# Corner shower enclosure with pivot door and fixed panel

**Who and why**
- For homes with a shower in a tiled corner. Two clear sides close off the corner: one fixed, one with a pivot door.
- Sold in boxes to fitters, who rarely find plumb walls. 10,000 a year.

**What it must fit**
- A shower base of 989 × 810 mm with an L-shaped curb, 97 mm high and 258 mm wide.
- The enclosure's outer corner stands 85 mm in from both outer edges of the curb. That leaves 904 mm to one wall and 725 mm to the other.
- Either wall may be 8 mm out of place or out of plumb. No sawing on site.

**Use**
- Screen height above the curb: 1,600 to 2,050 mm.
- Door opens outward by at least 90°, with a clear entry of 560 mm or more.
- The fitter can hinge the door on either side of its opening, with no added parts.
- It stays shut by itself and opens with 40 N or less from inside or outside.
- The leaf weighs 20 kg at most and lifts out with the frame in place.
- Spray and drips stay inside.

**Loads**
- 150 N at the handle, forcing the open door against its stop.
- 200 N down on the handle.
- 1,000 N from a foot on the threshold.
- 300 N from a bather leaning outward on the free corner.

**Environment and standards**
- Daily warm water, soap and bathroom cleaners.
- Glazing to safety Category II.

**Open**
- Materials, processes and suppliers.

---

**Where the width goes**

The first choice is which side gets the door. A door needs a post on each side of it, and each post needs some way to meet a crooked wall or the corner. I allow 322 mm for both together. On the 904 mm side that leaves an opening of 582 mm; on the 725 mm side it would leave 403 mm. The door goes on the long side.

The hinge can stand beside the free corner or beside the wall. With the pivot by the wall, the outer pull meets the tiles at about 103°. By the corner, the door can swing on to a proper stop at 115°. I ship it hinged at the corner, and keep the other hand possible by making the whole door frame a module that turns upside down. So sill and header are one profile, both pivots use the same parts, and the posts' holes are symmetrical about mid-height.

**Meeting a crooked wall**

A rigid frame with sealant would leave a tapering gap of up to 8 mm. Slotted holes would hold the setting only by friction. I use telescoping channels instead. The fixed panel slides in a jamb on its wall. On the door side, one expander slides over the wall's jamb and another over the corner adapter. Unequal overlap takes up a lean. When all is plumb, the fitter drives three self-drilling 3.5 mm screws into each joint from the shower side. The inner profiles have no holes for them beforehand, so every setting can be locked.

The panel can move 9 mm out and 15 mm in. Two ribs in its jamb end the inward travel, because further in the lock screws would meet the stile's web and then the glass.

The door module is built on a bench, so it must join the expanders on site. Each post has a groove and a rib that hook into its expander. Three 6.3 mm screws run into a serrated slot and clamp the two into a closed box. On the pivot side the fitter drives them with the door swung wide open.

**Glass and profiles**

The door pane is 510 × 1,555 mm. At 4 mm it weighs 7.9 kg (0.51 × 1.555 × 4 × 2.5); at 6 mm it would weigh 11.9 kg. I estimate the leaf at 16.3 kg with 4 mm glass; 6 mm would bring it to 20.3 kg, over the limit. Both panes are 4 mm toughened glass without holes. Toughened glass can't be trimmed, so I leave 2 mm of room round each pane, and a small nib in the gasket centres it.

Every frame member is long and constant in section, which suits extrusion at 10,000 sets a year. I choose aluminium 6063-T6, anodised against soap and water. Folded sheet would need separate screw bosses, pulls and seal slots; a die gives them all along the length. In return, walls must be even and deep channels open. Most walls are 1.5 mm, with 2 mm in the leaf and 3 mm at the post webs and sill top.

The fixed panel has mitred rails and stiles. The leaf has square-cut rails between full-height stiles, because the stiles carry the pivots, the magnet and the pulls. Each rail end takes two 4.8 × 70 mm screws. The pulls are curved fins of the strike stile, inside and out, so there is no handle to attach.

**Hanging the leaf**

Side hinges would hang about 160 N of leaf on screws in a post web. I put a pin at each end instead: the weight goes through a nylon washer and an acetal bushing to the sill, and so to the curb. The axis lies 13 mm from the pivot post and 25 mm behind the frame's front.

The pins are stainless 304, 12.4 mm thick, cold headed, with a rolled M10 end that screws into the stile. They have no head. With the upper one unscrewed through the open header with a 6 mm key, the leaf leans out and lifts off.

The open stop governs the pin. A bead on the pivot stile lands on the post's lip 26 mm from the axis. With 150 N at the pull's root, 525 mm out, the stop sees 150 × 525 / 26 = 3.0 kN, and each pin about 1.44 kN. The lower pin stands 44 mm free, so it bends with 1,440 × 44 / 187 = 339 MPa against a proof stress of 450 MPa. Its thickness is set by the leaf 111 mm wider that the clear entry needs. There the same push puts 1.76 kN on each pin, which makes 1,760 × 44 / 187 = 414 MPa; a pin of 11.9 mm would see 469 MPa and yield.

It stands that free because the leaf must carry a 30 mm sweep over the sill's lip. The bushing has a long end and a short end. The long end points up at both pivots: below, it lifts the leaf; above, it disappears into the header. When the module is turned over, each bushing is turned end for end and the sweep moves to the other rail.

**Shutting and keeping water in**

A latch would need a handle that works from both sides. A roller catch holds at one point and seals nothing. Two magnet strips hold and seal along nearly the whole edge: at 15 N a metre over 1.6 m they pull 24 N, or about 27 N at the tip of the pull.

The sill has a front lip 13 mm high and falls 3° toward the shower. A sweep that touched the sill would be dragged over that lip at every swing. Mine hangs 30 mm and passes 1 mm above the lip. When shut it drips 35 mm behind it. Flanges on both posts stand behind the leaf's edges, and a soft lip closes the hinge side. Gaskets, sweep and hinge seal are extruded TPE.

**Order of assembly**

In the factory the fixed pane gets its gaskets, frame and corner adapter. The leaf is built round its pane, the lower pin goes in, and sill, header and posts close round it; the upper pin follows from above. On site the jambs go on six wall plugs, the panel slides into its jamb, and the expanders are pushed back to let the door module in. Then come the post screws, plumbing, nine lock screws and sealant, which carries no load.

**Check against the brief**

- Fit to the base: met, 904 and 725 mm.
- Walls 8 mm out: met. The panel has 9 mm one way and 15 mm the other, and the expanders have more.
- Height: met, 1,830 mm.
- Opening angle: met as drawn, 115°, or about 103° when hinged by the wall. Shorter overlaps will bring the pivot nearer that wall, so the second angle has to be worked out again with them. The outer pull also needs a buffer against the tiles, which isn't in the model yet.
- Clear entry of 560 mm: **missed**. At 90° the leaf's fin stands 66 mm into the opening and the strike flange 36.5 mm, which leaves just under 480 mm. Out in front of the frame, the inner pull narrows a straight path to 449 mm. Before release, slimmer posts and shorter overlaps must win it back: together they may take 211 mm instead of 322 mm (322 − (560 − 449)). The post's width is taken up by the screw slot and its 25 mm screws, so a shallower joint between post and expander has to be worked out. The leaf grows by the same 111 mm, for which the pins are thick enough only if they share the stop's force almost evenly. The model doesn't have these changes yet: it still has the wider posts, the longer overlaps and the narrower leaf.
- Either hand, no added parts: met, though the sweep must be pulled out past the pinched ends of its slot; to be tried.
- Stays shut, opens with 40 N: 27 N by calculation; to be tested.
- Leaf under 20 kg and removable: met as drawn, by an estimate of 16.3 kg. The 111 mm that the entry needs add 1.7 kg of glass (0.111 × 1.555 × 4 × 2.5) and some 0.3 kg of rails and gaskets. That makes about 18.3 kg, so the wider leaf is to be weighed.
- Spray: to be tested. The sweep ends about 16 mm above the sill and doesn't run under the stiles, so a flat splash may pass its ends. It needs end pieces that hang 30 mm below the stiles, so that they too pass 1 mm above the sill's lip.
- 150 N on the open stop: the pin holds by calculation if both pins share the force evenly, but would yield at about 200 N, or 163 N with the wider leaf. There the lower pin may take no more than 54% of the force. The real split has to be worked out, and the pin thickened if it takes more. To be tested.
- 200 N down on the pull: to be tested; the leaf relies on the gaskets' grip on the pane to stay square, and that grip is still to be calculated.
- 1,000 N on the sill: holds by calculation; to be tested under a narrow heel. Over 100 mm of length, the 3 mm top spanning 76 mm sees about 127 MPa, under the alloy's proof stress of some 170 MPa.
- 300 N on the corner: I estimate 275 N on the top wall plug; to be tested in real walls.
- Category II: the panes are bought as toughened safety glass; certificates to be checked.
- Daily water, soap and cleaners: to be tested on the anodising and the seals.

Two smaller risks remain. The leaf has only 1 mm of end play, against an estimated 0.7 mm of scatter in the parts. Some bushings may sit loose in their holes, though flange and leaf still trap them. The press fit is drawn at 0.1 mm, and the tolerances that keep it have yet to be worked out.

design.py (build123d, millimetres) builds the pieces and their assembly, and ends with product, the parts list, where each made piece names the folder of its shop programs. Its other words: bodies: what moves as one, the first standing still; joins: how the copies of a body hold; joints: a tree, each at 0 in the pose drawn; holds_by: the pair that keeps a setting, or hand, or load; stops: copies that meet at the end of a range; order: each copy with the way it comes from, and how far; show: about six seconds of the product at work; stands: false if it is held, hung or bolted down; mounted: what a wall, door or bench holds; bends: pressed aside as the other moves; yearly: how many are made in a year; spec: the ratings, loads, sizes and flows of such a product; aside: pushed off its place meanwhile.

FILE: design.py
"""Framed corner shower enclosure: a fixed panel and a pivot door of aluminium profiles."""
from math import radians, tan

from build123d import *


# x runs along the door side and y along the panel side, both from the outer corner.
HEIGHT, DOOR_SIDE, PANEL_SIDE = 1830, 904, 725
CURB_H, CURB_W, CURB_OUT = 97, 258, 85
PAN_T, DRAIN_D = 4, 90  # floor and drain of the base
WALL, WEB, PLAY = 1.5, 3, 0.5  # profile wall; post web, slot jaws and sill top; sliding play
LEAF_WALL, PORT_WALL, STILE_BACK = 2, 2, 4  # walls of the leaf and of screw ports, backs of the door stiles
HALF, LEAF_HALF = WALL / 2, LEAF_WALL / 2
BEAD_R, TIP_BEAD_R, EDGE_BEAD_R, CORNER_R = 2.5, 2, 1.2, 0.4
FIX_PITCH = 787  # three screws up every joint
FIX_Z = (-FIX_PITCH, 0, FIX_PITCH)

# Tapping screws: diameter and length
POST_SCREW, POST_HEAD = (6.3, 25), (18, 2.5)  # wide wafer head: diameter and height; the other heads are to ISO 7049 and 7050
WALL_SCREW, FRAME_SCREW, PANEL_SCREW = (4.2, 38), (4.2, 25), (4.2, 25)
DOOR_SCREW, DOOR_HEAD_D = (4.8, 70), 9.3
LOCK_SCREW = (3.5, 13)  # ISO 15481: it drills the inner profile wherever the fitter has set the joint
CLEAR_D, LOCK_CLEAR_D, DOOR_CLEAR_D, POST_HOLE_D = 4.5, 3.8, 5.3, 7.5
PORT_D, DOOR_PORT_D, PORT_GAP, PORT_OFF = 3.3, 3.8, 65, 3.5  # screw ports: cores, open angle, distance from the middle of its wall
ANCHOR_D, ANCHOR_L, ANCHOR_COLLAR_D = 4.8, 38, 7  # 3/16 x 1-1/2 in, as long as its screw

# Glazing
GLASS_T, POCKET_W = 4, 20
GLASS_BITE, GASKET_FLOOR, GASKET_WALL, GASKET_RIB, SQUEEZE = 10, 2, 2.5, 2, 0.6
EDGE_GAP, NIB_T = 2, 1  # room all round a pane for the scatter of its cut size, and the gasket's nib that centres it
GASKET_BACK = EDGE_GAP + GASKET_FLOOR
GASKET_DEPTH = GLASS_BITE + GASKET_BACK
CAP_W, CAP_H = 24, 2

# Fixed panel, its jamb and the corner adapter
PANEL_T, PANEL_FRAME, PANEL_START, PANEL_W = 27, 64, 42, 639
PANEL_X = WALL + PLAY + PANEL_T / 2
CHANNEL_W = PANEL_T + PLAY + 2 * WALL
PANEL_JAMB_L, ADAPTER_L, ADAPTER_REACH = 82, 85, 104
STILE_WEB, PANEL_LOCK = 35, 14  # from the frame's outer edge
PANEL_SLIDE, JAMB_RIB = 15, 3.5  # the panel's way into its jamb ends on two ribs, which keep the lock screws off the stile's web and the glass
RIDGES, RIDGE_PITCH, STILE_RIB_GAP = 3, 5, 4.8
PANEL_RAIL_WEB = PANEL_FRAME - GASKET_DEPTH - HALF
PANEL_PORT = PANEL_RAIL_WEB - PORT_OFF
PANEL_GLASS = [size - 2 * (PANEL_FRAME - GLASS_BITE) for size in (PANEL_W, HEIGHT)]

# Door frame; posts and expanders are measured from the post's face in the opening
DEPTH, OPENING_X, OPENING = 82, 178, 582
DOOR_JAMB_L, FOOT_H, FOOT_Y, WALL_SCREW_Y = 69, 2, 59, 30
LEGS = (WALL + PLAY + HALF, DEPTH - WALL - HALF)  # middle of the legs in an expander
POST_W, POST_DEPTH, POST_LIP, HOOK_X, HOOK_L, RIB_Y, RIB_L = 50, 94, 3, 39, 6, 90, 5
RIB_PLAY = 0.7  # on each side of the rib in the expander's fork
BAFFLE_L, BAFFLE_GROOVE, BAFFLE_OPEN = 54, (13, 8), 4
SEAL_T, SEAL_LEAN, SEAL_REACH, SEAL_L = 1, 5, 5, 1714  # lip of the hinge seal, which stands between sill and header
SEAL_X = BAFFLE_GROOVE[0] / 2 - BAFFLE_L
EXPANDER_L, EXPANDER_LOCK, NECK_X, ARM_RUN = 123, 110, 48, 20
SLOT_Y, SLOT_NOSE = 67, 4
SLOT_W, TOOTH_X, TOOTH_H, TOOTH_PITCH, TEETH = 6, 5, 0.6, 1.8, 12  # to thread ST6.3 of ISO 1478, core 4.9
SLOT_FLOOR = 30  # a cross wall behind the screw's tip ties the jaws together
SILL_FRONT, SILL_H, SILL_CREST, SILL_BACK_H, SILL_FOOT = 4, 83, 62, 54, 11
SILL_TOP, SILL_FALL, SILL_WALL = 69, 3, 2  # height at the pivot; degrees of fall toward the shower and front wall
SILL_PORTS = [(11, 64.5), (54, 62.5)]

# Pivots
PIVOT_IN, PIVOT_Y = 13, 25  # axis, from the pivot post and from the frame's front
SOCKET_D, SOCKET_L, SOCKET_CORE_D, TAP_L, DRILL_POINT = 12.5, 30, 8.5, 24, 118  # drilled and tapped in the extruded core
PIN_D, PIN_JOURNAL, PIN_CHAMFER, PIN_KEY = 12.4, 55, 0.8, 6  # the journal ends in a hexagon socket for a 6 mm key
THREAD_D, THREAD_PITCH, THREAD_L = 10, 1.5, 18  # M10
WASHER, END_PLAY = (13, 24, 2.5), 1
SEAT_D, BUSH_D, BUSH_BORE, FLANGE_D, FLANGE_H = 18, 18.1, 12.7, 24, 2.5
BUSH_LONG, BUSH_SHORT, BUSH_LAND = 40, 12, 5  # to each side of the flange
BUSH_DRAFT, BORE_DRAFT = 0.6, 1  # degrees; the bore's flare lets the leaf lean out from under the header

# Door leaf, measured along it from the pivot axis and across it from the glass
DOOR_OPEN, DOOR_MAX = 25, 115
LEAF_L, LEAF_T, LEAF_OFF = 564, 24, 16
LEAF_BOTTOM = SILL_TOP + FLANGE_H + BUSH_LONG + WASHER[2]
LEAF_H = HEIGHT - LEAF_BOTTOM - (SILL_TOP + FLANGE_H + BUSH_SHORT + WASHER[2] + END_PLAY)
SIDE = LEAF_T / 2 - LEAF_HALF
HEEL, PIVOT_STILE_W, STRIKE_STILE_W, RAIL_H = 9, 34, 40, 47
STOP_W, STOP_H = 10, 2.5  # flat bead along the pivot stile, which lands on the post's lip
RAIL_L = LEAF_L - PIVOT_STILE_W - STRIKE_STILE_W
POCKET_FLOOR = GASKET_DEPTH + LEAF_HALF  # from the mouth of rails and stiles: the gasket stands on it all round, and its grip on the pane keeps the leaf square
DOOR_PORT_V, DOOR_PORTS = 4, (15, RAIL_H - POCKET_FLOOR - PORT_OFF)  # toward the inner face, which pulls at the open stop
DOOR_GLASS = [RAIL_L + 2 * GLASS_BITE, LEAF_H - 2 * (RAIL_H - GLASS_BITE)]
LEDGE_OUT, LEDGE_RISE, FIN_OUT, FIN_L = 24, 10, 36, 20
PULL_L, PULL_OUT, PULL_IN, PULL_RISE, PULL_R, PULL_KNEE_R, PULL_BEAD_R = 43, 56, 56, 6, 38, 12, 5.5
SWEEP_SLOT_D, SWEEP_H, SWEEP_SLIT, SWEEP_SLOT_R, KEYHOLE_D = 4, 2.4, 2, 3.8, 5.5  # the sweep slides in through the strike stile
SWEEP_T, SWEEP_CLEAR = 1.2, 1  # the blade is as long as the rail and passes just over the sill's lip; it drips behind that lip
SWEEP_DROP = LEAF_BOTTOM - SILL_H - SWEEP_CLEAR
MAGNET_W, MAGNET_BASE, MAGNET_NOSE_W, MAGNET_T = 22, 4, 17, 8  # the T-slots, which the strips fill but for the play
MAGNET_L, DOOR_MAGNET_L, STAKE = 1660, 1605, (8, 2, 3)  # lugs staked up from the slot's floor at each end of a strip
MAGNET_IN = 24  # middle of the strips, from the strike post
MAGNET_U = OPENING - PIVOT_IN - MAGNET_IN
MAGNET_BACK = 88  # floor of the post's slot
DOOR_MAGNET_T = MAGNET_BACK - MAGNET_T - PIVOT_Y - LEAF_OFF - LEAF_T // 2  # the door's strip stands on a hollow cushion

ON_BASE = (Align.CENTER, Align.MIN)
UPRIGHT = (Align.CENTER, Align.CENTER, Align.MIN)


def facing(at, way):
    """The place of a hole or screw whose mouth or head looks along way."""
    return Plane(origin=at, z_dir=way).location


def wall(*points, t=WALL):
    """Sketches a profile wall with round tips along its centre line."""
    SlotArc(Wire.make_polygon(points, close=False), t)


def beads(*points, r=BEAD_R):
    with Locations(*points):
        Circle(r)


def leaf_wall(*points):
    wall(*points, t=LEAF_WALL)


def screw_ports(*points, d=PORT_D):
    """Sketches C-shaped ports that open downward."""
    with Locations(*points):
        Circle(d / 2 + PORT_WALL)
        Circle(d / 2, mode=Mode.SUBTRACT)
        Polygon((0, 0), *[Vector(0, -2 * d).rotate(Axis.Z, way * PORT_GAP / 2) for way in (-1, 1)], align=None, mode=Mode.SUBTRACT)


def magnet_slot(x, floor, way):
    """Sketches the lips of a T-slot that stands on y = floor and opens toward way."""
    lip = floor + way * (MAGNET_BASE + HALF)
    for side in (-1, 1):
        edge = x + side * (MAGNET_W / 2 + HALF)
        wall((edge, floor - way * HALF), (edge, lip), (x + side * (MAGNET_NOSE_W / 2 + HALF), lip))


def staked(blank, x, floor, way, strip):
    """The piece once its magnet strip is in and a lug is staked up at each end of it."""
    _, height, length = STAKE
    with BuildPart() as piece:
        add(blank)
        with Locations([(x, floor + way * height / 2, end * (strip + length) / 2) for end in (-1, 1)]):
            Box(*STAKE)
    return piece.part


def eased(sketch):
    """The profile with its sharp corners rounded, as its die needs."""
    face = sketch.face()
    tangents = [(edge @ end, edge % end) for edge in face.edges() for end in (0, 1)]

    def sharp(corner):
        first, second = (way for at, way in tangents if (at - Vector(corner)).length < 1e-3)
        return first.cross(second).length > 0.2

    return face.fillet_2d(CORNER_R, [corner for corner in face.vertices() if sharp(corner)])


def mitred_bar(section, length):
    """A profile along x, mitred at both ends; length is that of its outer edge."""
    with BuildPart() as bar:
        extrude(Plane.YZ * section, length / 2, both=True)
        for end in (-1, 1):
            split(bisect_by=Plane(origin=(end * length / 2, 0, 0), z_dir=(-end, 0, -1)))
    return bar.part


def panel_jamb_section():
    far, web = CHANNEL_W - HALF, -FOOT_H - HALF
    stop = PANEL_START + PANEL_W + PANEL_SLIDE + HALF - PANEL_SIDE
    with BuildSketch() as section:
        for x, way in ((HALF, 1), (far, -1)):
            wall((x, HALF - PANEL_JAMB_L), (x, -HALF))
            wall((x, stop), (x + way * JAMB_RIB, stop))
        wall((HALF, web), (far, web))
    return eased(section.sketch)


PANEL_JAMB_LOCK = PANEL_START + PANEL_W - PANEL_LOCK - PANEL_SIDE


def make_panel_jamb():
    with BuildPart() as jamb:
        extrude(panel_jamb_section(), HEIGHT / 2, both=True)
        with Locations([facing((CHANNEL_W / 2, -FOOT_H, z), (0, 1, 0)) for z in FIX_Z]):
            Hole(CLEAR_D / 2, WALL)
        with Locations([facing((CHANNEL_W, PANEL_JAMB_LOCK, z), (1, 0, 0)) for z in FIX_Z]):
            Hole(LOCK_CLEAR_D / 2, WALL)
    return jamb.part


def door_jamb_section():
    web = -FOOT_H - HALF
    with BuildSketch() as section:
        for y in LEGS:
            wall((HALF - DOOR_JAMB_L, y), (-HALF, y))
        wall((web, LEGS[0]), (web, LEGS[1]))
        wall((web, FOOT_Y), (-HALF, FOOT_Y))
    return eased(section.sketch)


def make_door_jamb():
    with BuildPart() as jamb:
        extrude(door_jamb_section(), HEIGHT / 2, both=True)
        with Locations([facing((-FOOT_H, WALL_SCREW_Y, z), (1, 0, 0)) for z in FIX_Z]):
            Hole(CLEAR_D / 2, WALL)
    return jamb.part


def corner_adapter_section():
    far = CHANNEL_W - HALF
    with BuildSketch() as section:
        wall((HALF, ADAPTER_L - HALF), (HALF, HALF), (far, HALF), (far, ADAPTER_L - HALF))
        for y in LEGS:
            wall((far, y), (ADAPTER_REACH - HALF, y))
        beads((0, 0))
    return eased(section.sketch)


ADAPTER_SCREW_Y = PANEL_START + PANEL_LOCK


def make_corner_adapter():
    with BuildPart() as adapter:
        extrude(corner_adapter_section(), HEIGHT / 2, both=True)
        with Locations([facing((CHANNEL_W, ADAPTER_SCREW_Y, z), (1, 0, 0)) for z in FIX_Z]):
            Hole(LOCK_CLEAR_D / 2, WALL)
    return adapter.part


def panel_section(web):
    """An H with ridged lips for the gasket."""
    side = PANEL_T / 2 - HALF
    with BuildSketch() as section:
        wall((side, HALF), (side, PANEL_FRAME - HALF))
        for ridge in range(RIDGES):
            h = PANEL_FRAME - HALF - ridge * RIDGE_PITCH
            wall((side, h), (POCKET_W / 2 + HALF, h))
        mirror(about=Plane.YZ)
        wall((-side, web), (side, web))
    return section.sketch


def panel_rail_section():
    with BuildSketch() as section:
        add(panel_section(PANEL_RAIL_WEB))
        screw_ports((0, PANEL_PORT))
    return eased(section.sketch)


def make_panel_rail():
    return mitred_bar(panel_rail_section(), PANEL_W)


def panel_stile_section():
    with BuildSketch() as section:
        add(panel_section(STILE_WEB))
        # Ribs that bear on the rail's port when the corner screw draws
        for x in (-STILE_RIB_GAP / 2 - HALF, STILE_RIB_GAP / 2 + HALF):
            wall((x, STILE_WEB), (x, PANEL_PORT + PORT_WALL))
    return eased(section.sketch)


STILE_SCREW_X = (PANEL_PORT - HEIGHT / 2, HEIGHT / 2 - PANEL_PORT)


def make_panel_stile():
    with BuildPart() as stile:
        add(mitred_bar(panel_stile_section(), HEIGHT))
        with Locations([facing((x, 0, STILE_WEB - HALF), (0, 0, -1)) for x in STILE_SCREW_X]):
            Hole(CLEAR_D / 2, WALL)
    return stile.part


def expander_section():
    web, tongue = POST_W + PLAY + HALF, WALL + HALF
    jaw = SLOT_W / 2 + WEB / 2
    fork, prong = WEB + RIB_L + RIB_PLAY + HALF, WALL + RIB_PLAY
    with BuildSketch() as section:
        wall((EXPANDER_L, HALF), (web, HALF), (web, SLOT_Y - jaw))
        wall((EXPANDER_L, DEPTH - HALF), (NECK_X, DEPTH - HALF), (NECK_X, SLOT_Y + jaw))
        beads((EXPANDER_L, -HALF), (EXPANDER_L, DEPTH + HALF), r=TIP_BEAD_R)
        wall((web, tongue), (HOOK_X + WALL, tongue))
        # Screw slot, whose jaws bear on the post
        wall((WEB, SLOT_Y - jaw), (web, SLOT_Y - jaw), (web + SLOT_NOSE, SLOT_Y), (web, SLOT_Y + jaw), (WEB, SLOT_Y + jaw), t=WEB)
        split(bisect_by=Plane.YZ.offset(WEB))
        wall((SLOT_FLOOR, SLOT_Y - jaw), (SLOT_FLOOR, SLOT_Y + jaw))
        # Slanted arm, whose fork takes the post's rib
        wall((fork, RIB_Y + prong), (fork + ARM_RUN, SLOT_Y + jaw))
        wall((WEB + HALF, RIB_Y - prong), (fork, RIB_Y - prong), (fork, RIB_Y + prong), (WEB + HALF, RIB_Y + prong))
    with BuildSketch() as serrated:
        add(eased(section.sketch))
        # The teeth of one jaw lie half a pitch behind those of the other
        with Locations((TOOTH_X, SLOT_Y - SLOT_W / 2), (TOOTH_X + TOOTH_PITCH / 2, SLOT_Y + SLOT_W / 2)):
            with GridLocations(TOOTH_PITCH, 0, TEETH, 1, align=Align.MIN):
                RegularPolygon(TOOTH_H, 4)
    return serrated.sketch


def make_expander():
    with BuildPart() as expander:
        extrude(expander_section(), HEIGHT / 2, both=True)
        with Locations([facing((EXPANDER_LOCK, DEPTH, z), (0, 1, 0)) for z in FIX_Z]):
            Hole(LOCK_CLEAR_D / 2, WALL)
    return expander.part


def post_section(flange):
    """Web, outer flange with its hook, the rib, and an inner flange that reaches into the opening."""
    mid, hook = WEB / 2, 2 * WALL + PLAY + HALF
    with BuildSketch() as section:
        wall((mid, mid), (mid, POST_DEPTH - mid), t=WEB)
        wall((HALF - POST_LIP, HALF), (POST_W - HALF, HALF))
        beads((mid, 0))
        wall((HOOK_X, HALF), (HOOK_X, hook), (HOOK_X + HOOK_L, hook))
        wall((mid, RIB_Y), (WEB + RIB_L - HALF, RIB_Y))
        wall((mid, DEPTH + HALF), (-flange, DEPTH + HALF))
    return section.sketch


def strike_post_section():
    reach = MAGNET_W / 2 + HALF
    with BuildSketch() as section:
        add(post_section(MAGNET_IN - reach))
        wall((-MAGNET_IN - reach, MAGNET_BACK + HALF), (-MAGNET_IN + reach, MAGNET_BACK + HALF))
        magnet_slot(-MAGNET_IN, MAGNET_BACK, -1)
    return eased(section.sketch)


def pivot_post_section():
    width, depth = BAFFLE_GROOVE
    far, near, y = HALF - BAFFLE_L, width - BAFFLE_L - HALF, DEPTH + HALF
    lip = (width - BAFFLE_OPEN) / 2 - WALL
    with BuildSketch() as section:
        add(post_section(lip - near))
        wall((near, y), (near, y + depth - WALL), (far, y + depth - WALL), (far, y), (far + lip, y))
        # The lip is thickened and ends in a flat, square to the stile of the open door
        wall((0, HALF), (-POST_LIP - WEB, HALF), t=WEB)
        with Locations(Pos(-PIVOT_IN, PIVOT_Y) * Rot(0, 0, DOOR_MAX) * Pos(-PIVOT_Y, LEAF_OFF - LEAF_T / 2 - STOP_H)):
            Rectangle(LEAF_T, LEAF_T, align=ON_BASE, mode=Mode.SUBTRACT)
    return eased(section.sketch)


FRAME_SCREWS = [(WEB, y, end * (HEIGHT / 2 - z)) for end in (-1, 1) for y, z in SILL_PORTS]


def drilled_post(section):
    with BuildPart() as post:
        extrude(section, HEIGHT / 2, both=True)
        with Locations([facing((0, SLOT_Y, z), (-1, 0, 0)) for z in FIX_Z]):
            Hole(POST_HOLE_D / 2, WEB)
        with Locations([facing((0, y, z), (-1, 0, 0)) for _, y, z in FRAME_SCREWS]):
            Hole(CLEAR_D / 2, WEB)
    return post.part


def make_strike_post():
    return staked(drilled_post(strike_post_section()), -MAGNET_IN, MAGNET_BACK, -1, MAGNET_L)


def make_pivot_post():
    return drilled_post(pivot_post_section())


def sill_section():
    edge, back = SILL_WALL / 2, DEPTH - HALF
    front = SILL_FRONT + edge
    top = [(y, SILL_TOP - WEB / 2 + (PIVOT_Y - y) * tan(radians(SILL_FALL))) for y in (SILL_FRONT + WEB / 2, SILL_CREST)]
    with BuildSketch() as section:
        wall((front + SILL_FOOT, edge), (front, edge), (front, SILL_H - edge), t=SILL_WALL)
        wall(*top, (DEPTH - WEB / 2, SILL_BACK_H), t=WEB)
        wall((back, SILL_BACK_H), (back, HALF), (back - SILL_FOOT, HALF))
        beads((SILL_FRONT, WALL), (SILL_FRONT, SILL_H - WALL), r=EDGE_BEAD_R)
        screw_ports(*SILL_PORTS)
    return eased(section.sketch)


SEAT_X = OPENING / 2 - PIVOT_IN


def drilled_sill(seat):
    with BuildPart() as sill:
        extrude(Plane.YZ * sill_section(), OPENING / 2, both=True)
        with Locations((seat, PIVOT_Y, SILL_TOP)):
            Hole(SEAT_D / 2, 2 * WEB)
    return sill.part


def make_sill():
    return drilled_sill(-SEAT_X)


def make_header():
    return drilled_sill(SEAT_X)


def stile_pocket(mouth, floor):
    """Sketches the floor of a stile's pocket, and at its mouth the two flat seats for the rails' ends."""
    leaf_wall((floor, -SIDE), (floor, SIDE))
    with Locations((mouth, -SIDE), (mouth, SIDE)):
        Rectangle(LEAF_WALL, LEAF_WALL)


def pivot_stile_section():
    mouth, back = PIVOT_STILE_W - LEAF_HALF, STILE_BACK / 2 - HEEL
    with BuildSketch() as section:
        leaf_wall((mouth, -SIDE), (back, -SIDE), (back, SIDE), (mouth, SIDE), (mouth, FIN_OUT), (mouth - FIN_L, FIN_OUT))
        stile_pocket(mouth, PIVOT_STILE_W - POCKET_FLOOR)
        wall((back, -LEAF_OFF), (back, (LEAF_T - STILE_BACK) / 2), t=STILE_BACK)
        with Locations((PIVOT_STILE_W - STOP_W / 2, -LEAF_T / 2 - STOP_H)):
            RectangleRounded(STOP_W, STOP_H + LEAF_WALL, LEAF_HALF, align=ON_BASE)
        # Closed socket for the pins
        with Locations((0, -LEAF_OFF)):
            Circle(HEEL)
            Circle(SOCKET_CORE_D / 2, mode=Mode.SUBTRACT)
    return eased(section.sketch)


DOOR_SCREW_Z = [end * (LEAF_H / 2 - z) for end in (-1, 1) for z in DOOR_PORTS]
KEYHOLE_Z = (SWEEP_H - LEAF_H / 2, LEAF_H / 2 - SWEEP_H)
PIVOT_BOX, STRIKE_BOX = HEEL + PIVOT_STILE_W - GASKET_DEPTH, STRIKE_STILE_W - GASKET_DEPTH  # from a stile's back to its pocket


def screw_holes(x, way, depth):
    """Drills a stile's back and floor for the rails' screws."""
    with Locations([facing((x, DOOR_PORT_V, z), (way, 0, 0)) for z in DOOR_SCREW_Z]):
        CounterSinkHole(DOOR_CLEAR_D / 2, DOOR_HEAD_D / 2, depth, 90)


def seat_depth(d):
    """How deep the cone of a socket's seat lies where it is d across."""
    return SOCKET_L + (SOCKET_D - d) / 2 / tan(radians(DRILL_POINT / 2))


def make_pivot_stile():
    with BuildPart() as stile:
        extrude(pivot_stile_section(), LEAF_H / 2, both=True)
        screw_holes(-HEEL, -1, PIVOT_BOX)
        with Locations([facing((0, -LEAF_OFF, end * LEAF_H / 2), (0, 0, end)) for end in (-1, 1)]):
            Hole(SOCKET_D / 2, SOCKET_L)
            with Locations((0, 0, -SOCKET_L)):
                CounterSinkHole(THREAD_D / 2, SOCKET_D / 2, TAP_L, DRILL_POINT)
    return stile.part

def strike_stile_section():
    mouth, root, back = LEAF_HALF - STRIKE_STILE_W, HALF - STRIKE_STILE_W, -STILE_BACK / 2
    outer_tip, inner_tip = (root - PULL_L, -PULL_OUT), (root - PULL_L, PULL_IN + PULL_RISE)
    with BuildLine() as outer_pull:
        FilletPolyline((root, -SIDE), (root, -PULL_OUT), outer_tip, radius=PULL_R)
    with BuildLine() as inner_pull:
        FilletPolyline((root, SIDE), (root, PULL_IN), inner_tip, radius=PULL_KNEE_R)
    with BuildSketch() as section:
        leaf_wall((mouth, -SIDE), (back, -SIDE), (back, SIDE), (mouth, SIDE))
        stile_pocket(mouth, POCKET_FLOOR - STRIKE_STILE_W)
        wall((back, (STILE_BACK - LEAF_T) / 2), (back, (LEAF_T - STILE_BACK) / 2), t=STILE_BACK)
        beads((back, -LEAF_T / 2))
        SlotArc(outer_pull.wire(), WALL)
        SlotArc(inner_pull.wire(), WALL)
        beads(outer_tip, inner_tip, r=PULL_BEAD_R)
        magnet_slot(MAGNET_U - LEAF_L, LEAF_T / 2, 1)
    return eased(section.sketch)


def drilled_strike_stile():
    with BuildPart() as stile:
        extrude(strike_stile_section(), LEAF_H / 2, both=True)
        screw_holes(0, 1, STRIKE_BOX)
        with Locations([facing((0, 0, z), (1, 0, 0)) for z in KEYHOLE_Z]):
            Hole(KEYHOLE_D / 2, STRIKE_BOX)
    return stile.part


def make_strike_stile():
    return staked(drilled_strike_stile(), MAGNET_U - LEAF_L, LEAF_T / 2, 1, DOOR_MAGNET_L)


def door_rail_section():
    mouth, floor = RAIL_H - LEAF_HALF, RAIL_H - POCKET_FLOOR
    with BuildSketch() as section:
        leaf_wall((-SIDE, mouth), (-SIDE, LEAF_HALF), (SIDE, LEAF_HALF), (SIDE, mouth))
        leaf_wall((-SIDE, floor), (SIDE, floor))
        leaf_wall((SIDE, LEDGE_RISE), (LEDGE_OUT, LEAF_HALF))
        beads((-LEAF_T / 2, LEAF_WALL), (-LEAF_T / 2, RAIL_H - LEAF_WALL), r=EDGE_BEAD_R)
        # One port hangs from the floor, the other from the inner wall
        leaf_wall((SIDE, DOOR_PORTS[0]), (DOOR_PORT_V, DOOR_PORTS[0]))
        screw_ports(*[(DOOR_PORT_V, z) for z in DOOR_PORTS], d=DOOR_PORT_D)
        # Slot for the sweep's bead
        with Locations((0, SWEEP_H)):
            Circle(SWEEP_SLOT_R)
            Circle(SWEEP_SLOT_D / 2, mode=Mode.SUBTRACT)
            Rectangle(SWEEP_SLIT, SWEEP_SLOT_D, align=(Align.CENTER, Align.MAX), mode=Mode.SUBTRACT)
    return eased(section.sketch)


def make_door_rail():
    with BuildPart() as rail:
        extrude(Plane.YZ * door_rail_section(), RAIL_L / 2, both=True)
    return rail.part


def sweep_section():
    """A blade whose bead slides freely into the rail's slot and hangs on its lips."""
    bead = (0, SWEEP_H - PLAY / 2)
    with BuildSketch() as section:
        wall(bead, (0, SWEEP_T / 2 - SWEEP_DROP), t=SWEEP_T)
        beads(bead, r=(SWEEP_SLOT_D - PLAY) / 2)
    return section.sketch


def make_sweep():
    with BuildPart() as blade:
        extrude(Plane.YZ * sweep_section(), RAIL_L / 2, both=True)
    return blade.part


def hinge_seal_section():
    """A foot for the groove of the pivot post, and a lip that the stile's fin presses as the door shuts."""
    width, depth = BAFFLE_GROOVE
    arm = (width - PLAY) / 2 - WALL - HALF
    with BuildSketch() as section:
        wall((-arm, WALL + HALF), (arm, WALL + HALF))
        wall((0, HALF), (0, depth - WALL - PLAY - HALF))
        wall((0, HALF), (SEAL_LEAN, SEAL_T / 2 - SEAL_REACH), t=SEAL_T)
    return section.sketch


def make_hinge_seal():
    with BuildPart() as seal:
        extrude(hinge_seal_section(), SEAL_L / 2, both=True)
    return seal.part


def gasket_section():
    """An open U, a little tighter than the glass, with ribs that stand a little wider than the pocket."""
    slot = GLASS_T - 2 * SQUEEZE
    with BuildSketch() as section:
        Rectangle(slot + 2 * GASKET_WALL, GASKET_DEPTH, align=ON_BASE)
        with Locations([(0, GASKET_DEPTH - HALF - ridge * RIDGE_PITCH) for ridge in range(RIDGES)]):
            SlotOverall(POCKET_W + 2 * SQUEEZE, GASKET_RIB)
        with Locations((0, GASKET_DEPTH)):
            Trapezoid(CAP_W, CAP_H, 60, align=ON_BASE)
        with Locations((0, GASKET_FLOOR)):
            Rectangle(slot, GASKET_DEPTH + CAP_H, align=ON_BASE, mode=Mode.SUBTRACT)
        # The pane's edge stands on this nib, which folds over under a large pane
        wall((0, GASKET_FLOOR), (0, GASKET_BACK - NIB_T / 2), t=NIB_T)
    return section.sketch


def make_gasket(glass_edge):
    return mitred_bar(gasket_section(), glass_edge + 2 * GASKET_BACK)


def pin_outline(thread_d=THREAD_D):
    """Half a section of the pin, with z = 0 at the stile's end."""
    r, screw, tip, c = PIN_D / 2, thread_d / 2, SOCKET_L + THREAD_L, PIN_CHAMFER
    return [(0, -PIN_JOURNAL), (r - c, -PIN_JOURNAL), (r, c - PIN_JOURNAL), (r, seat_depth(PIN_D)),
            (screw, seat_depth(thread_d)), (screw, tip - c), (screw - c, tip), (0, tip)]


def make_pivot_pin():
    """It screws into the stile's socket until its cone seats. It has no head: with the upper one out, the leaf lifts off."""
    with BuildPart() as pin:
        with BuildSketch(Plane.XZ):
            Polygon(*pin_outline(), align=None)
        revolve(axis=Axis.Z)
        with BuildSketch(Plane.XY.offset(-PIN_JOURNAL)):
            RegularPolygon(PIN_KEY / 2, 6, major_radius=False)
        extrude(amount=PIN_KEY, mode=Mode.SUBTRACT)
    return pin.part


def make_pivot_bushing():
    """A sleeve whose long end points up at both pivots: it carries the leaf on the sill, and lies inside the header.
    Its flange follows their fall, which keeps it from turning."""
    r, bore, draft, flare = BUSH_D / 2, BUSH_BORE / 2, tan(radians(BUSH_DRAFT)), tan(radians(BORE_DRAFT))
    top, bottom, land = (FLANGE_H / 2 + length for length in (BUSH_LONG, BUSH_SHORT, BUSH_LAND))
    with BuildPart() as bushing:
        Cylinder(FLANGE_D / 2, 2 * FLANGE_H)
        for side, keep in ((-1, Keep.TOP), (1, Keep.BOTTOM)):
            split(bisect_by=Plane.XY.offset(side * FLANGE_H / 2).rotated((-SILL_FALL, 0, 0)), keep=keep)
        Hole(SEAT_D / 2)
        with BuildSketch(Plane.XZ):
            Polygon((bore, 0), (bore + bottom * flare, -bottom), (r - BUSH_SHORT * draft, -bottom), (r, -land),
                    (r, land), (r - BUSH_LONG * draft, top), (bore + top * flare, top), align=None)
        revolve(axis=Axis.Z)
    return bushing.part


# Bought parts
def make_washer():
    bore, outside, thickness = WASHER
    with BuildPart() as washer:
        Cylinder(outside / 2, thickness, align=UPRIGHT)
        Hole(bore / 2)
    return washer.part


def make_glass(width, height):
    with BuildPart() as pane:
        Box(width, GLASS_T, height)
    return pane.part


def make_magnet_strip(depth, length):
    with BuildPart() as strip:
        with BuildSketch() as section:
            Rectangle(MAGNET_W - PLAY, MAGNET_BASE - PLAY, align=ON_BASE)
            Rectangle(MAGNET_NOSE_W - PLAY, depth, align=ON_BASE)
            fillet(section.vertices(), CORNER_R)
            if depth > 2 * MAGNET_T:
                with Locations((0, MAGNET_BASE)):
                    RectangleRounded(MAGNET_NOSE_W - PLAY - 2 * WALL, depth - 2 * MAGNET_BASE, WALL, align=ON_BASE, mode=Mode.SUBTRACT)
        extrude(amount=length / 2, both=True)
    return strip.part


def make_screw(d, length, flat_head=None, wafer_head=None):
    """A cross-recessed tapping screw with a pan head, a flat head of the given diameter, or a wafer head of the given diameter and height."""
    cross = wafer_head[0] / 2 if wafer_head else 1.1 * d
    if flat_head:
        top, head = 0, [(d / 2, (d - flat_head) / 2), (flat_head / 2, 0)]
    elif wafer_head:
        across, top = wafer_head
        head = [(d / 2, 0), (across / 2, 0), (across / 2, top / 2), (d, top)]
    else:
        top = 0.83 * d
        head = [(d / 2, 0), (0.95 * d, 0), (0.95 * d, 0.48 * d), (0.62 * d, top)]
    with BuildPart() as screw:
        with BuildSketch(Plane.XZ):
            Polygon((0, -length), (0.1 * d, -length), (d / 2, 0.8 * d - length), *head, (0, top), align=None)
        revolve(axis=Axis.Z)
        with BuildSketch(Plane.XY.offset(top)):
            Rectangle(cross, d / 4)
            Rectangle(d / 4, cross)
        extrude(amount=-d / 3, mode=Mode.SUBTRACT)
    return screw.part


def make_wall_anchor():
    with BuildPart() as anchor:
        Cylinder(ANCHOR_COLLAR_D / 2, FOOT_H, align=UPRIGHT)
        Cylinder(ANCHOR_D / 2, ANCHOR_L, align=UPRIGHT)
        Hole(PORT_D / 2)
    return anchor.part


def make_shower_base():
    inner = CURB_W - CURB_OUT
    with BuildPart() as base:
        with Locations((-CURB_OUT, -CURB_OUT)):
            Box(DOOR_SIDE + CURB_OUT, PANEL_SIDE + CURB_OUT, CURB_H, align=Align.MIN)
        with Locations((inner, inner, PAN_T)):
            Box(DOOR_SIDE, PANEL_SIDE, CURB_H, align=Align.MIN, mode=Mode.SUBTRACT)
        with Locations(((inner + DOOR_SIDE) / 2, (inner + PANEL_SIDE) / 2)):
            Hole(DRAIN_D / 2)
    return base.part


# Places
MIDDLE = Pos(0, 0, CURB_H + HEIGHT / 2)
TURNED_OVER = Rot(0, 180, 0)
PANEL = MIDDLE * Pos(PANEL_X, PANEL_START + PANEL_W / 2) * Rot(0, 0, -90)
PANEL_JAMB, DOOR_JAMB = MIDDLE * Pos(0, PANEL_SIDE), MIDDLE * Pos(DOOR_SIDE, 0)
FRAME = MIDDLE * Pos(OPENING_X + OPENING / 2, 0)
STRIKE_POST, PIVOT_POST = FRAME * Pos(OPENING / 2, 0), FRAME * TURNED_OVER * Pos(OPENING / 2, 0)
AXIS = MIDDLE * Pos(OPENING_X + PIVOT_IN, PIVOT_Y)
PINS = AXIS * Pos(0, 0, LEAF_BOTTOM + (LEAF_H - HEIGHT) / 2) * Rot(0, 0, -DOOR_OPEN)
LEAF = PINS * Pos(0, LEAF_OFF)
FLANGE_Z = (HEIGHT - FLANGE_H) / 2 - SILL_TOP
DOOR_PANE = LEAF * Pos(PIVOT_STILE_W + RAIL_L / 2, 0)


def ends(place, span):
    """The bottom and top of a frame, each with z toward the middle."""
    return [place * Rot(0, angle, 0) * Pos(0, 0, -span / 2) for angle in (0, 180)]


def sides(place, span):
    return ends(place * Rot(0, 90, 0), span)


if __name__ == "__main__":
    panel_rail, panel_stile, door_rail, expander = make_panel_rail(), make_panel_stile(), make_door_rail(), make_expander()
    panel_rail_gasket, panel_stile_gasket = map(make_gasket, PANEL_GLASS)
    door_rail_gasket, door_stile_gasket = map(make_gasket, DOOR_GLASS)
    pin, bushing, washer, anchor = make_pivot_pin(), make_pivot_bushing(), make_washer(), make_wall_anchor()
    wall_screw, lock_screw, frame_screw, panel_screw = (make_screw(*size) for size in (WALL_SCREW, LOCK_SCREW, FRAME_SCREW, PANEL_SCREW))
    post_screw, door_screw = make_screw(*POST_SCREW, wafer_head=POST_HEAD), make_screw(*DOOR_SCREW, DOOR_HEAD_D)
    sill_place, header_place = ends(FRAME, HEIGHT)
    posts = (PIVOT_POST, STRIKE_POST)
    wall_holes = [PANEL_JAMB * facing((CHANNEL_W / 2, -FOOT_H, z), (0, 1, 0)) for z in FIX_Z]
    wall_holes += [DOOR_JAMB * facing((-FOOT_H, WALL_SCREW_Y, z), (1, 0, 0)) for z in FIX_Z]
    assembly = Compound(children=[
        Pos() * make_shower_base(),  # Shower base-1
        PANEL_JAMB * make_panel_jamb(),  # Panel jamb-1
        DOOR_JAMB * make_door_jamb(),  # Door jamb-1
        *[hole * anchor for hole in wall_holes],  # Wall anchor
        *[hole * Pos(0, 0, -WALL) * TURNED_OVER * wall_screw for hole in wall_holes],  # Wall screw
        PANEL * make_glass(*PANEL_GLASS),  # Panel glass-1
        *[place * panel_rail_gasket for place in ends(PANEL, PANEL_GLASS[1] + 2 * GASKET_BACK)],  # Panel rail gasket
        *[place * panel_stile_gasket for place in sides(PANEL, PANEL_GLASS[0] + 2 * GASKET_BACK)],  # Panel stile gasket
        *[place * panel_rail for place in ends(PANEL, HEIGHT)],  # Panel rail
        *[place * panel_stile for place in sides(PANEL, PANEL_W)],  # Panel stile
        *[place * facing((x, 0, STILE_WEB - HALF), (0, 0, -1)) * panel_screw for place in sides(PANEL, PANEL_W) for x in STILE_SCREW_X],  # Panel screw
        MIDDLE * make_corner_adapter(),  # Corner adapter-1
        *[MIDDLE * facing((CHANNEL_W, ADAPTER_SCREW_Y, z), (1, 0, 0)) * lock_screw for z in FIX_Z],  # Adapter screw
        sill_place * make_sill(),  # Sill-1
        header_place * make_header(),  # Header-1
        PIVOT_POST * make_pivot_post(),  # Pivot post-1
        PIVOT_POST * Pos(SEAL_X, DEPTH) * make_hinge_seal(),  # Hinge seal-1
        STRIKE_POST * make_strike_post(),  # Strike post-1
        *[post * facing(at, (1, 0, 0)) * frame_screw for post in posts for at in FRAME_SCREWS],  # Frame screw
        *[post * expander for post in posts],  # Expander
        *[post * facing((0, SLOT_Y, z), (-1, 0, 0)) * post_screw for post in posts for z in FIX_Z],  # Post screw
        *[post * facing((EXPANDER_LOCK, DEPTH, z), (0, 1, 0)) * lock_screw for post in posts for z in FIX_Z],  # Lock screw
        *[PANEL_JAMB * facing((CHANNEL_W, PANEL_JAMB_LOCK, z), (1, 0, 0)) * lock_screw for z in FIX_Z],  # Lock screw
        *[AXIS * Pos(0, 0, end * FLANGE_Z) * Rot(0, 0, turn) * bushing for end, turn in ((-1, 0), (1, 180))],  # Pivot bushing
        *[place * washer for place in ends(PINS, LEAF_H + 2 * WASHER[2])],  # Pivot washer
        *[place * pin for place in ends(PINS, LEAF_H)],  # Pivot pin
        DOOR_PANE * make_glass(*DOOR_GLASS),  # Door glass-1
        *[place * door_rail_gasket for place in ends(DOOR_PANE, DOOR_GLASS[1] + 2 * GASKET_BACK)],  # Door rail gasket
        *[place * door_stile_gasket for place in sides(DOOR_PANE, DOOR_GLASS[0] + 2 * GASKET_BACK)],  # Door stile gasket
        *[place * door_rail for place in ends(DOOR_PANE, LEAF_H)],  # Door rail
        DOOR_PANE * Pos(0, 0, -LEAF_H / 2) * make_sweep(),  # Sweep-1
        LEAF * make_pivot_stile(),  # Pivot stile-1
        LEAF * Pos(LEAF_L, 0) * make_strike_stile(),  # Strike stile-1
        *[LEAF * facing((x, DOOR_PORT_V, z), (way, 0, 0)) * door_screw for x, way in ((-HEEL, -1), (LEAF_L, 1)) for z in DOOR_SCREW_Z],  # Door screw
        LEAF * Pos(MAGNET_U, LEAF_T / 2) * make_magnet_strip(DOOR_MAGNET_T, DOOR_MAGNET_L),  # Door magnet strip-1
        STRIKE_POST * Pos(-MAGNET_IN, MAGNET_BACK) * Rot(0, 0, 180) * make_magnet_strip(MAGNET_T, MAGNET_L),  # Magnet strip-1
    ])


def copies(name, first=1, last=2):
    return [f"{name}-{n}" for n in range(first, last + 1)]


def made(material, finish, *names, **more):
    return {name: {"folder": name.lower().replace(" ", "_"), "material": material, "finish": finish, **more} for name in names}


def pan_screw(size):
    return {"bought": "TAPPING {}x{}".format(*size), "material": "stainless steel 304"}


def special_screw(kind, size, pitch, head=None):
    d, length = size
    return {"bought": f"{kind} screw ST{d} x {length}, cross recess", "material": "stainless steel 304", "finish": "stainless steel",
            "threads": [{"male": True, "d": d, "pitch": -pitch, "from": [0, 0, (d - head) / 2 if head else 0], "to": [0, 0, -length]}]}


def m10(male, y, start, end):
    return {"male": male, "d": THREAD_D, "pitch": THREAD_PITCH, "from": [0, y, start], "to": [0, y, end]}


def put(names, way, travel=60):
    return {"put": [names] if isinstance(names, str) else names, "from": list(way), "travel": travel}


def from_both_ends(name, way, travel=60):
    """Copy 1 comes from the side opposite to way, copy 2 from way."""
    return [put(f"{name}-1", -way, travel), put(f"{name}-2", way, travel)]


X, Y, Z = Vector(1, 0, 0), Vector(0, 1, 0), Vector(0, 0, 1)
ALONG = X.rotate(Axis.Z, -DOOR_OPEN)  # along the leaf
ALUMINIUM, ANODISED = "aluminium 6063-T6", "anodised aluminium"
VINYL = "TPE"
SLIDE_BACK = 15  # how far the expanders are pushed back to let the door frame in

product = {
    "name": "Corner shower enclosure with pivot door and fixed panel",
    "yearly": 10000,
    "pieces": {
        **made(ALUMINIUM, ANODISED, "Panel jamb", "Door jamb", "Corner adapter", "Panel rail", "Panel stile", "Expander", "Pivot post",
               "Sill", "Header", "Door rail"),
        **made(ALUMINIUM, ANODISED, "Pivot stile", threads=[
            m10(False, -LEAF_OFF, end * (LEAF_H / 2 - SOCKET_L), end * (LEAF_H / 2 - SOCKET_L - TAP_L)) for end in (-1, 1)]),
        **made(ALUMINIUM, ANODISED, "Strike post", "Strike stile", set=True),
        **made(VINYL, "light grey plastic", "Panel rail gasket", "Panel stile gasket", "Door rail gasket", "Door stile gasket"),
        **made(VINYL, "light grey plastic", "Sweep", "Hinge seal", flexible=True),
        # The pins are of cold-drawn wire, class A2-70 with 450 MPa proof
        **made("stainless steel 304", "stainless steel", "Pivot pin", threads=[m10(True, 0, SOCKET_L + THREAD_L, seat_depth(THREAD_D) + THREAD_PITCH)]),
        **made("acetal (POM)", "white plastic", "Pivot bushing"),
        "Pivot washer": {"bought": "NYLON M12"},
        "Panel glass": {"bought": "toughened safety glass 4 mm, {} x {}".format(*PANEL_GLASS), "material": "glass", "finish": "clear"},
        "Door glass": {"bought": "toughened safety glass 4 mm, {} x {}".format(*DOOR_GLASS), "material": "glass", "finish": "clear"},
        "Magnet strip": {"bought": f"flexible magnet strip in a vinyl T-profile, {MAGNET_W - PLAY} x {MAGNET_T} x {MAGNET_L}, pull 15 N a metre",
                         "finish": "light grey plastic", "grams": 600},
        "Door magnet strip": {"bought": f"flexible magnet strip in a hollow vinyl T-profile, {MAGNET_W - PLAY} x {DOOR_MAGNET_T} x {DOOR_MAGNET_L}, pull 15 N a metre",
                              "finish": "light grey plastic", "grams": 600},
        **{name: special_screw("self-drilling pan head", LOCK_SCREW, 1.3) for name in ("Lock screw", "Adapter screw")},
        "Wall screw": pan_screw(WALL_SCREW), "Frame screw": pan_screw(FRAME_SCREW), "Panel screw": pan_screw(PANEL_SCREW),
        "Post screw": special_screw(f"{POST_HEAD[0]} mm wafer head tapping", POST_SCREW, TOOTH_PITCH),
        "Door screw": special_screw("countersunk tapping", DOOR_SCREW, 1.6, DOOR_HEAD_D),
        "Wall anchor": {"bought": f"plastic wall plug {ANCHOR_D} x {ANCHOR_L} with collar", "material": "PA6", "finish": "white plastic"},
        "Shower base": {"bought": "corner shower base 990 x 810 with curb", "material": "acrylic", "finish": "white plastic", "grams": 25000},
    },

    "bodies": {
        "frame": ["Shower base-1"],
        "door": ["Door glass-1", "Pivot stile-1", "Strike stile-1", "Sweep-1", "Door magnet strip-1", *copies("Door rail"), *copies("Door rail gasket"),
                 *copies("Door stile gasket"), *copies("Door screw", 1, 8), *copies("Pivot pin"), *copies("Pivot washer")],
    },
    "joins": [
        ["Pivot bushing-1", "Sill-1", "press"], ["Pivot bushing-2", "Header-1", "press"],
        ["Strike stile-1", "Door magnet strip-1", "stake"], ["Strike post-1", "Magnet strip-1", "stake"],
        ["Sweep-1", "Door rail-1", "crimp"],  # the soft bead is pulled in, and pliers pinch only the slot's ends
    ],
    # The fitter caulks outside along the curb and up both jambs, and inside across both ends of the sill; this carries nothing
    "bends": [["Hinge seal-1", "Pivot stile-1"]],
    "joints": [{"name": "swing", "type": "hinge", "on": "frame", "moves": "door", "at": list(AXIS.position), "axis": [0, 0, -1],
                "range": [-DOOR_OPEN, DOOR_MAX - DOOR_OPEN], "holds_by": "hand"}],  # shut, the magnet strips hold it
    "stops": [{"joint": "swing", "at": -DOOR_OPEN, "between": ["Door magnet strip-1", "Magnet strip-1"]},
              {"joint": "swing", "at": DOOR_MAX - DOOR_OPEN, "between": ["Pivot stile-1", "Pivot post-1"]}],
    "order": [
        {"group": "panel", "steps": [
            {"put": ["Panel glass-1"]},
            *from_both_ends("Panel rail gasket", Z), *from_both_ends("Panel stile gasket", -Y),
            *from_both_ends("Panel rail", Z), *from_both_ends("Panel stile", -Y, 80),
            put(copies("Panel screw"), Y), put(copies("Panel screw", 3, 4), -Y),
            put("Corner adapter-1", -Y), put(copies("Adapter screw", 1, 3), X, 90)]},
        {"group": "strike post", "steps": [{"put": ["Strike post-1"]}, put("Magnet strip-1", Z, HEIGHT)]},
        {"group": "pivot post", "steps": [{"put": ["Pivot post-1"]}, put("Hinge seal-1", Z, HEIGHT)]},
        {"group": "sill", "steps": [{"put": ["Sill-1"]}, put("Pivot bushing-1", Z)]},
        {"group": "header", "steps": [{"put": ["Header-1"]}, put("Pivot bushing-2", -Z)]},
        {"group": "door", "steps": [
            {"put": ["Door glass-1"]},
            *from_both_ends("Door rail gasket", Z), *from_both_ends("Door stile gasket", ALONG), *from_both_ends("Door rail", Z),
            put("Pivot stile-1", -ALONG), put("Strike stile-1", ALONG, 80),
            put(copies("Door screw", 1, 4), -ALONG, 90), put(copies("Door screw", 5, 8), ALONG, 90),
            put("Door magnet strip-1", Z, HEIGHT), put("Sweep-1", ALONG, OPENING),
            put("Pivot pin-1", -Z), *from_both_ends("Pivot washer", Z),
            put("@sill", -Z), put("@header", Z), put("@pivot post", -X, 80), put("@strike post", X),
            put(copies("Frame screw", 1, 4), -X), put(copies("Frame screw", 5, 8), X),
            put("Pivot pin-2", Z, 140)]},  # from above, through the open header
        {"put": ["Shower base-1"]},
        put(copies("Wall anchor", 1, 3), -Y), put(copies("Wall anchor", 4, 6), -X),
        put("Panel jamb-1", -Y), put("Door jamb-1", -X),
        put(copies("Wall screw", 1, 3), -Y, 130), put(copies("Wall screw", 4, 6), -X, 120),
        put("@panel", -Y), put("Expander-1", X, 80), put("Expander-2", -X, 80),
        {**put("@door", -Y, 200), "aside": {"Expander-1": [-SLIDE_BACK, 0, 0], "Expander-2": [SLIDE_BACK, 0, 0]}},
        {"put": copies("Post screw", 4, 6), "path": [[-100, 0, 0], [0, 150, 0], [0, 0, HEIGHT]]},
        {"put": copies("Post screw", 1, 3), "path": [[100, 0, 0], [0, 150, 0], [0, 0, HEIGHT]]},  # with the door swung wide open
        put(copies("Lock screw", 1, 6), Y), put(copies("Lock screw", 7, 9), X),
    ],
    "show": [{"move": {"swing": -DOOR_OPEN}, "seconds": 1}, {"move": {"swing": 90 - DOOR_OPEN}, "seconds": 2},
             {"move": {"swing": -DOOR_OPEN}, "seconds": 2}, {"move": {"swing": 0}, "seconds": 1}],
    "stands": False,
    "mounted": ["Shower base-1", *copies("Wall anchor", 1, 6)],  # on the floor and in the corner's two walls
    "spec": {"size": [None, None, CURB_H + HEIGHT],
             "loads": [{"on": "Strike stile-1", "newtons": 200, "way": [0, 0, -1]},  # a hand that bears down on the pull
                       {"joint": "swing", "newtons": 150},  # a hand at the pull that forces the door against its stops
                       {"on": "Sill-1", "newtons": 1000, "way": [0, 0, -1]},  # a foot on the sill
                       {"on": "Corner adapter-1", "newtons": 300, "way": [0, -1, 0]}]},  # a bather who leans on the corner
}
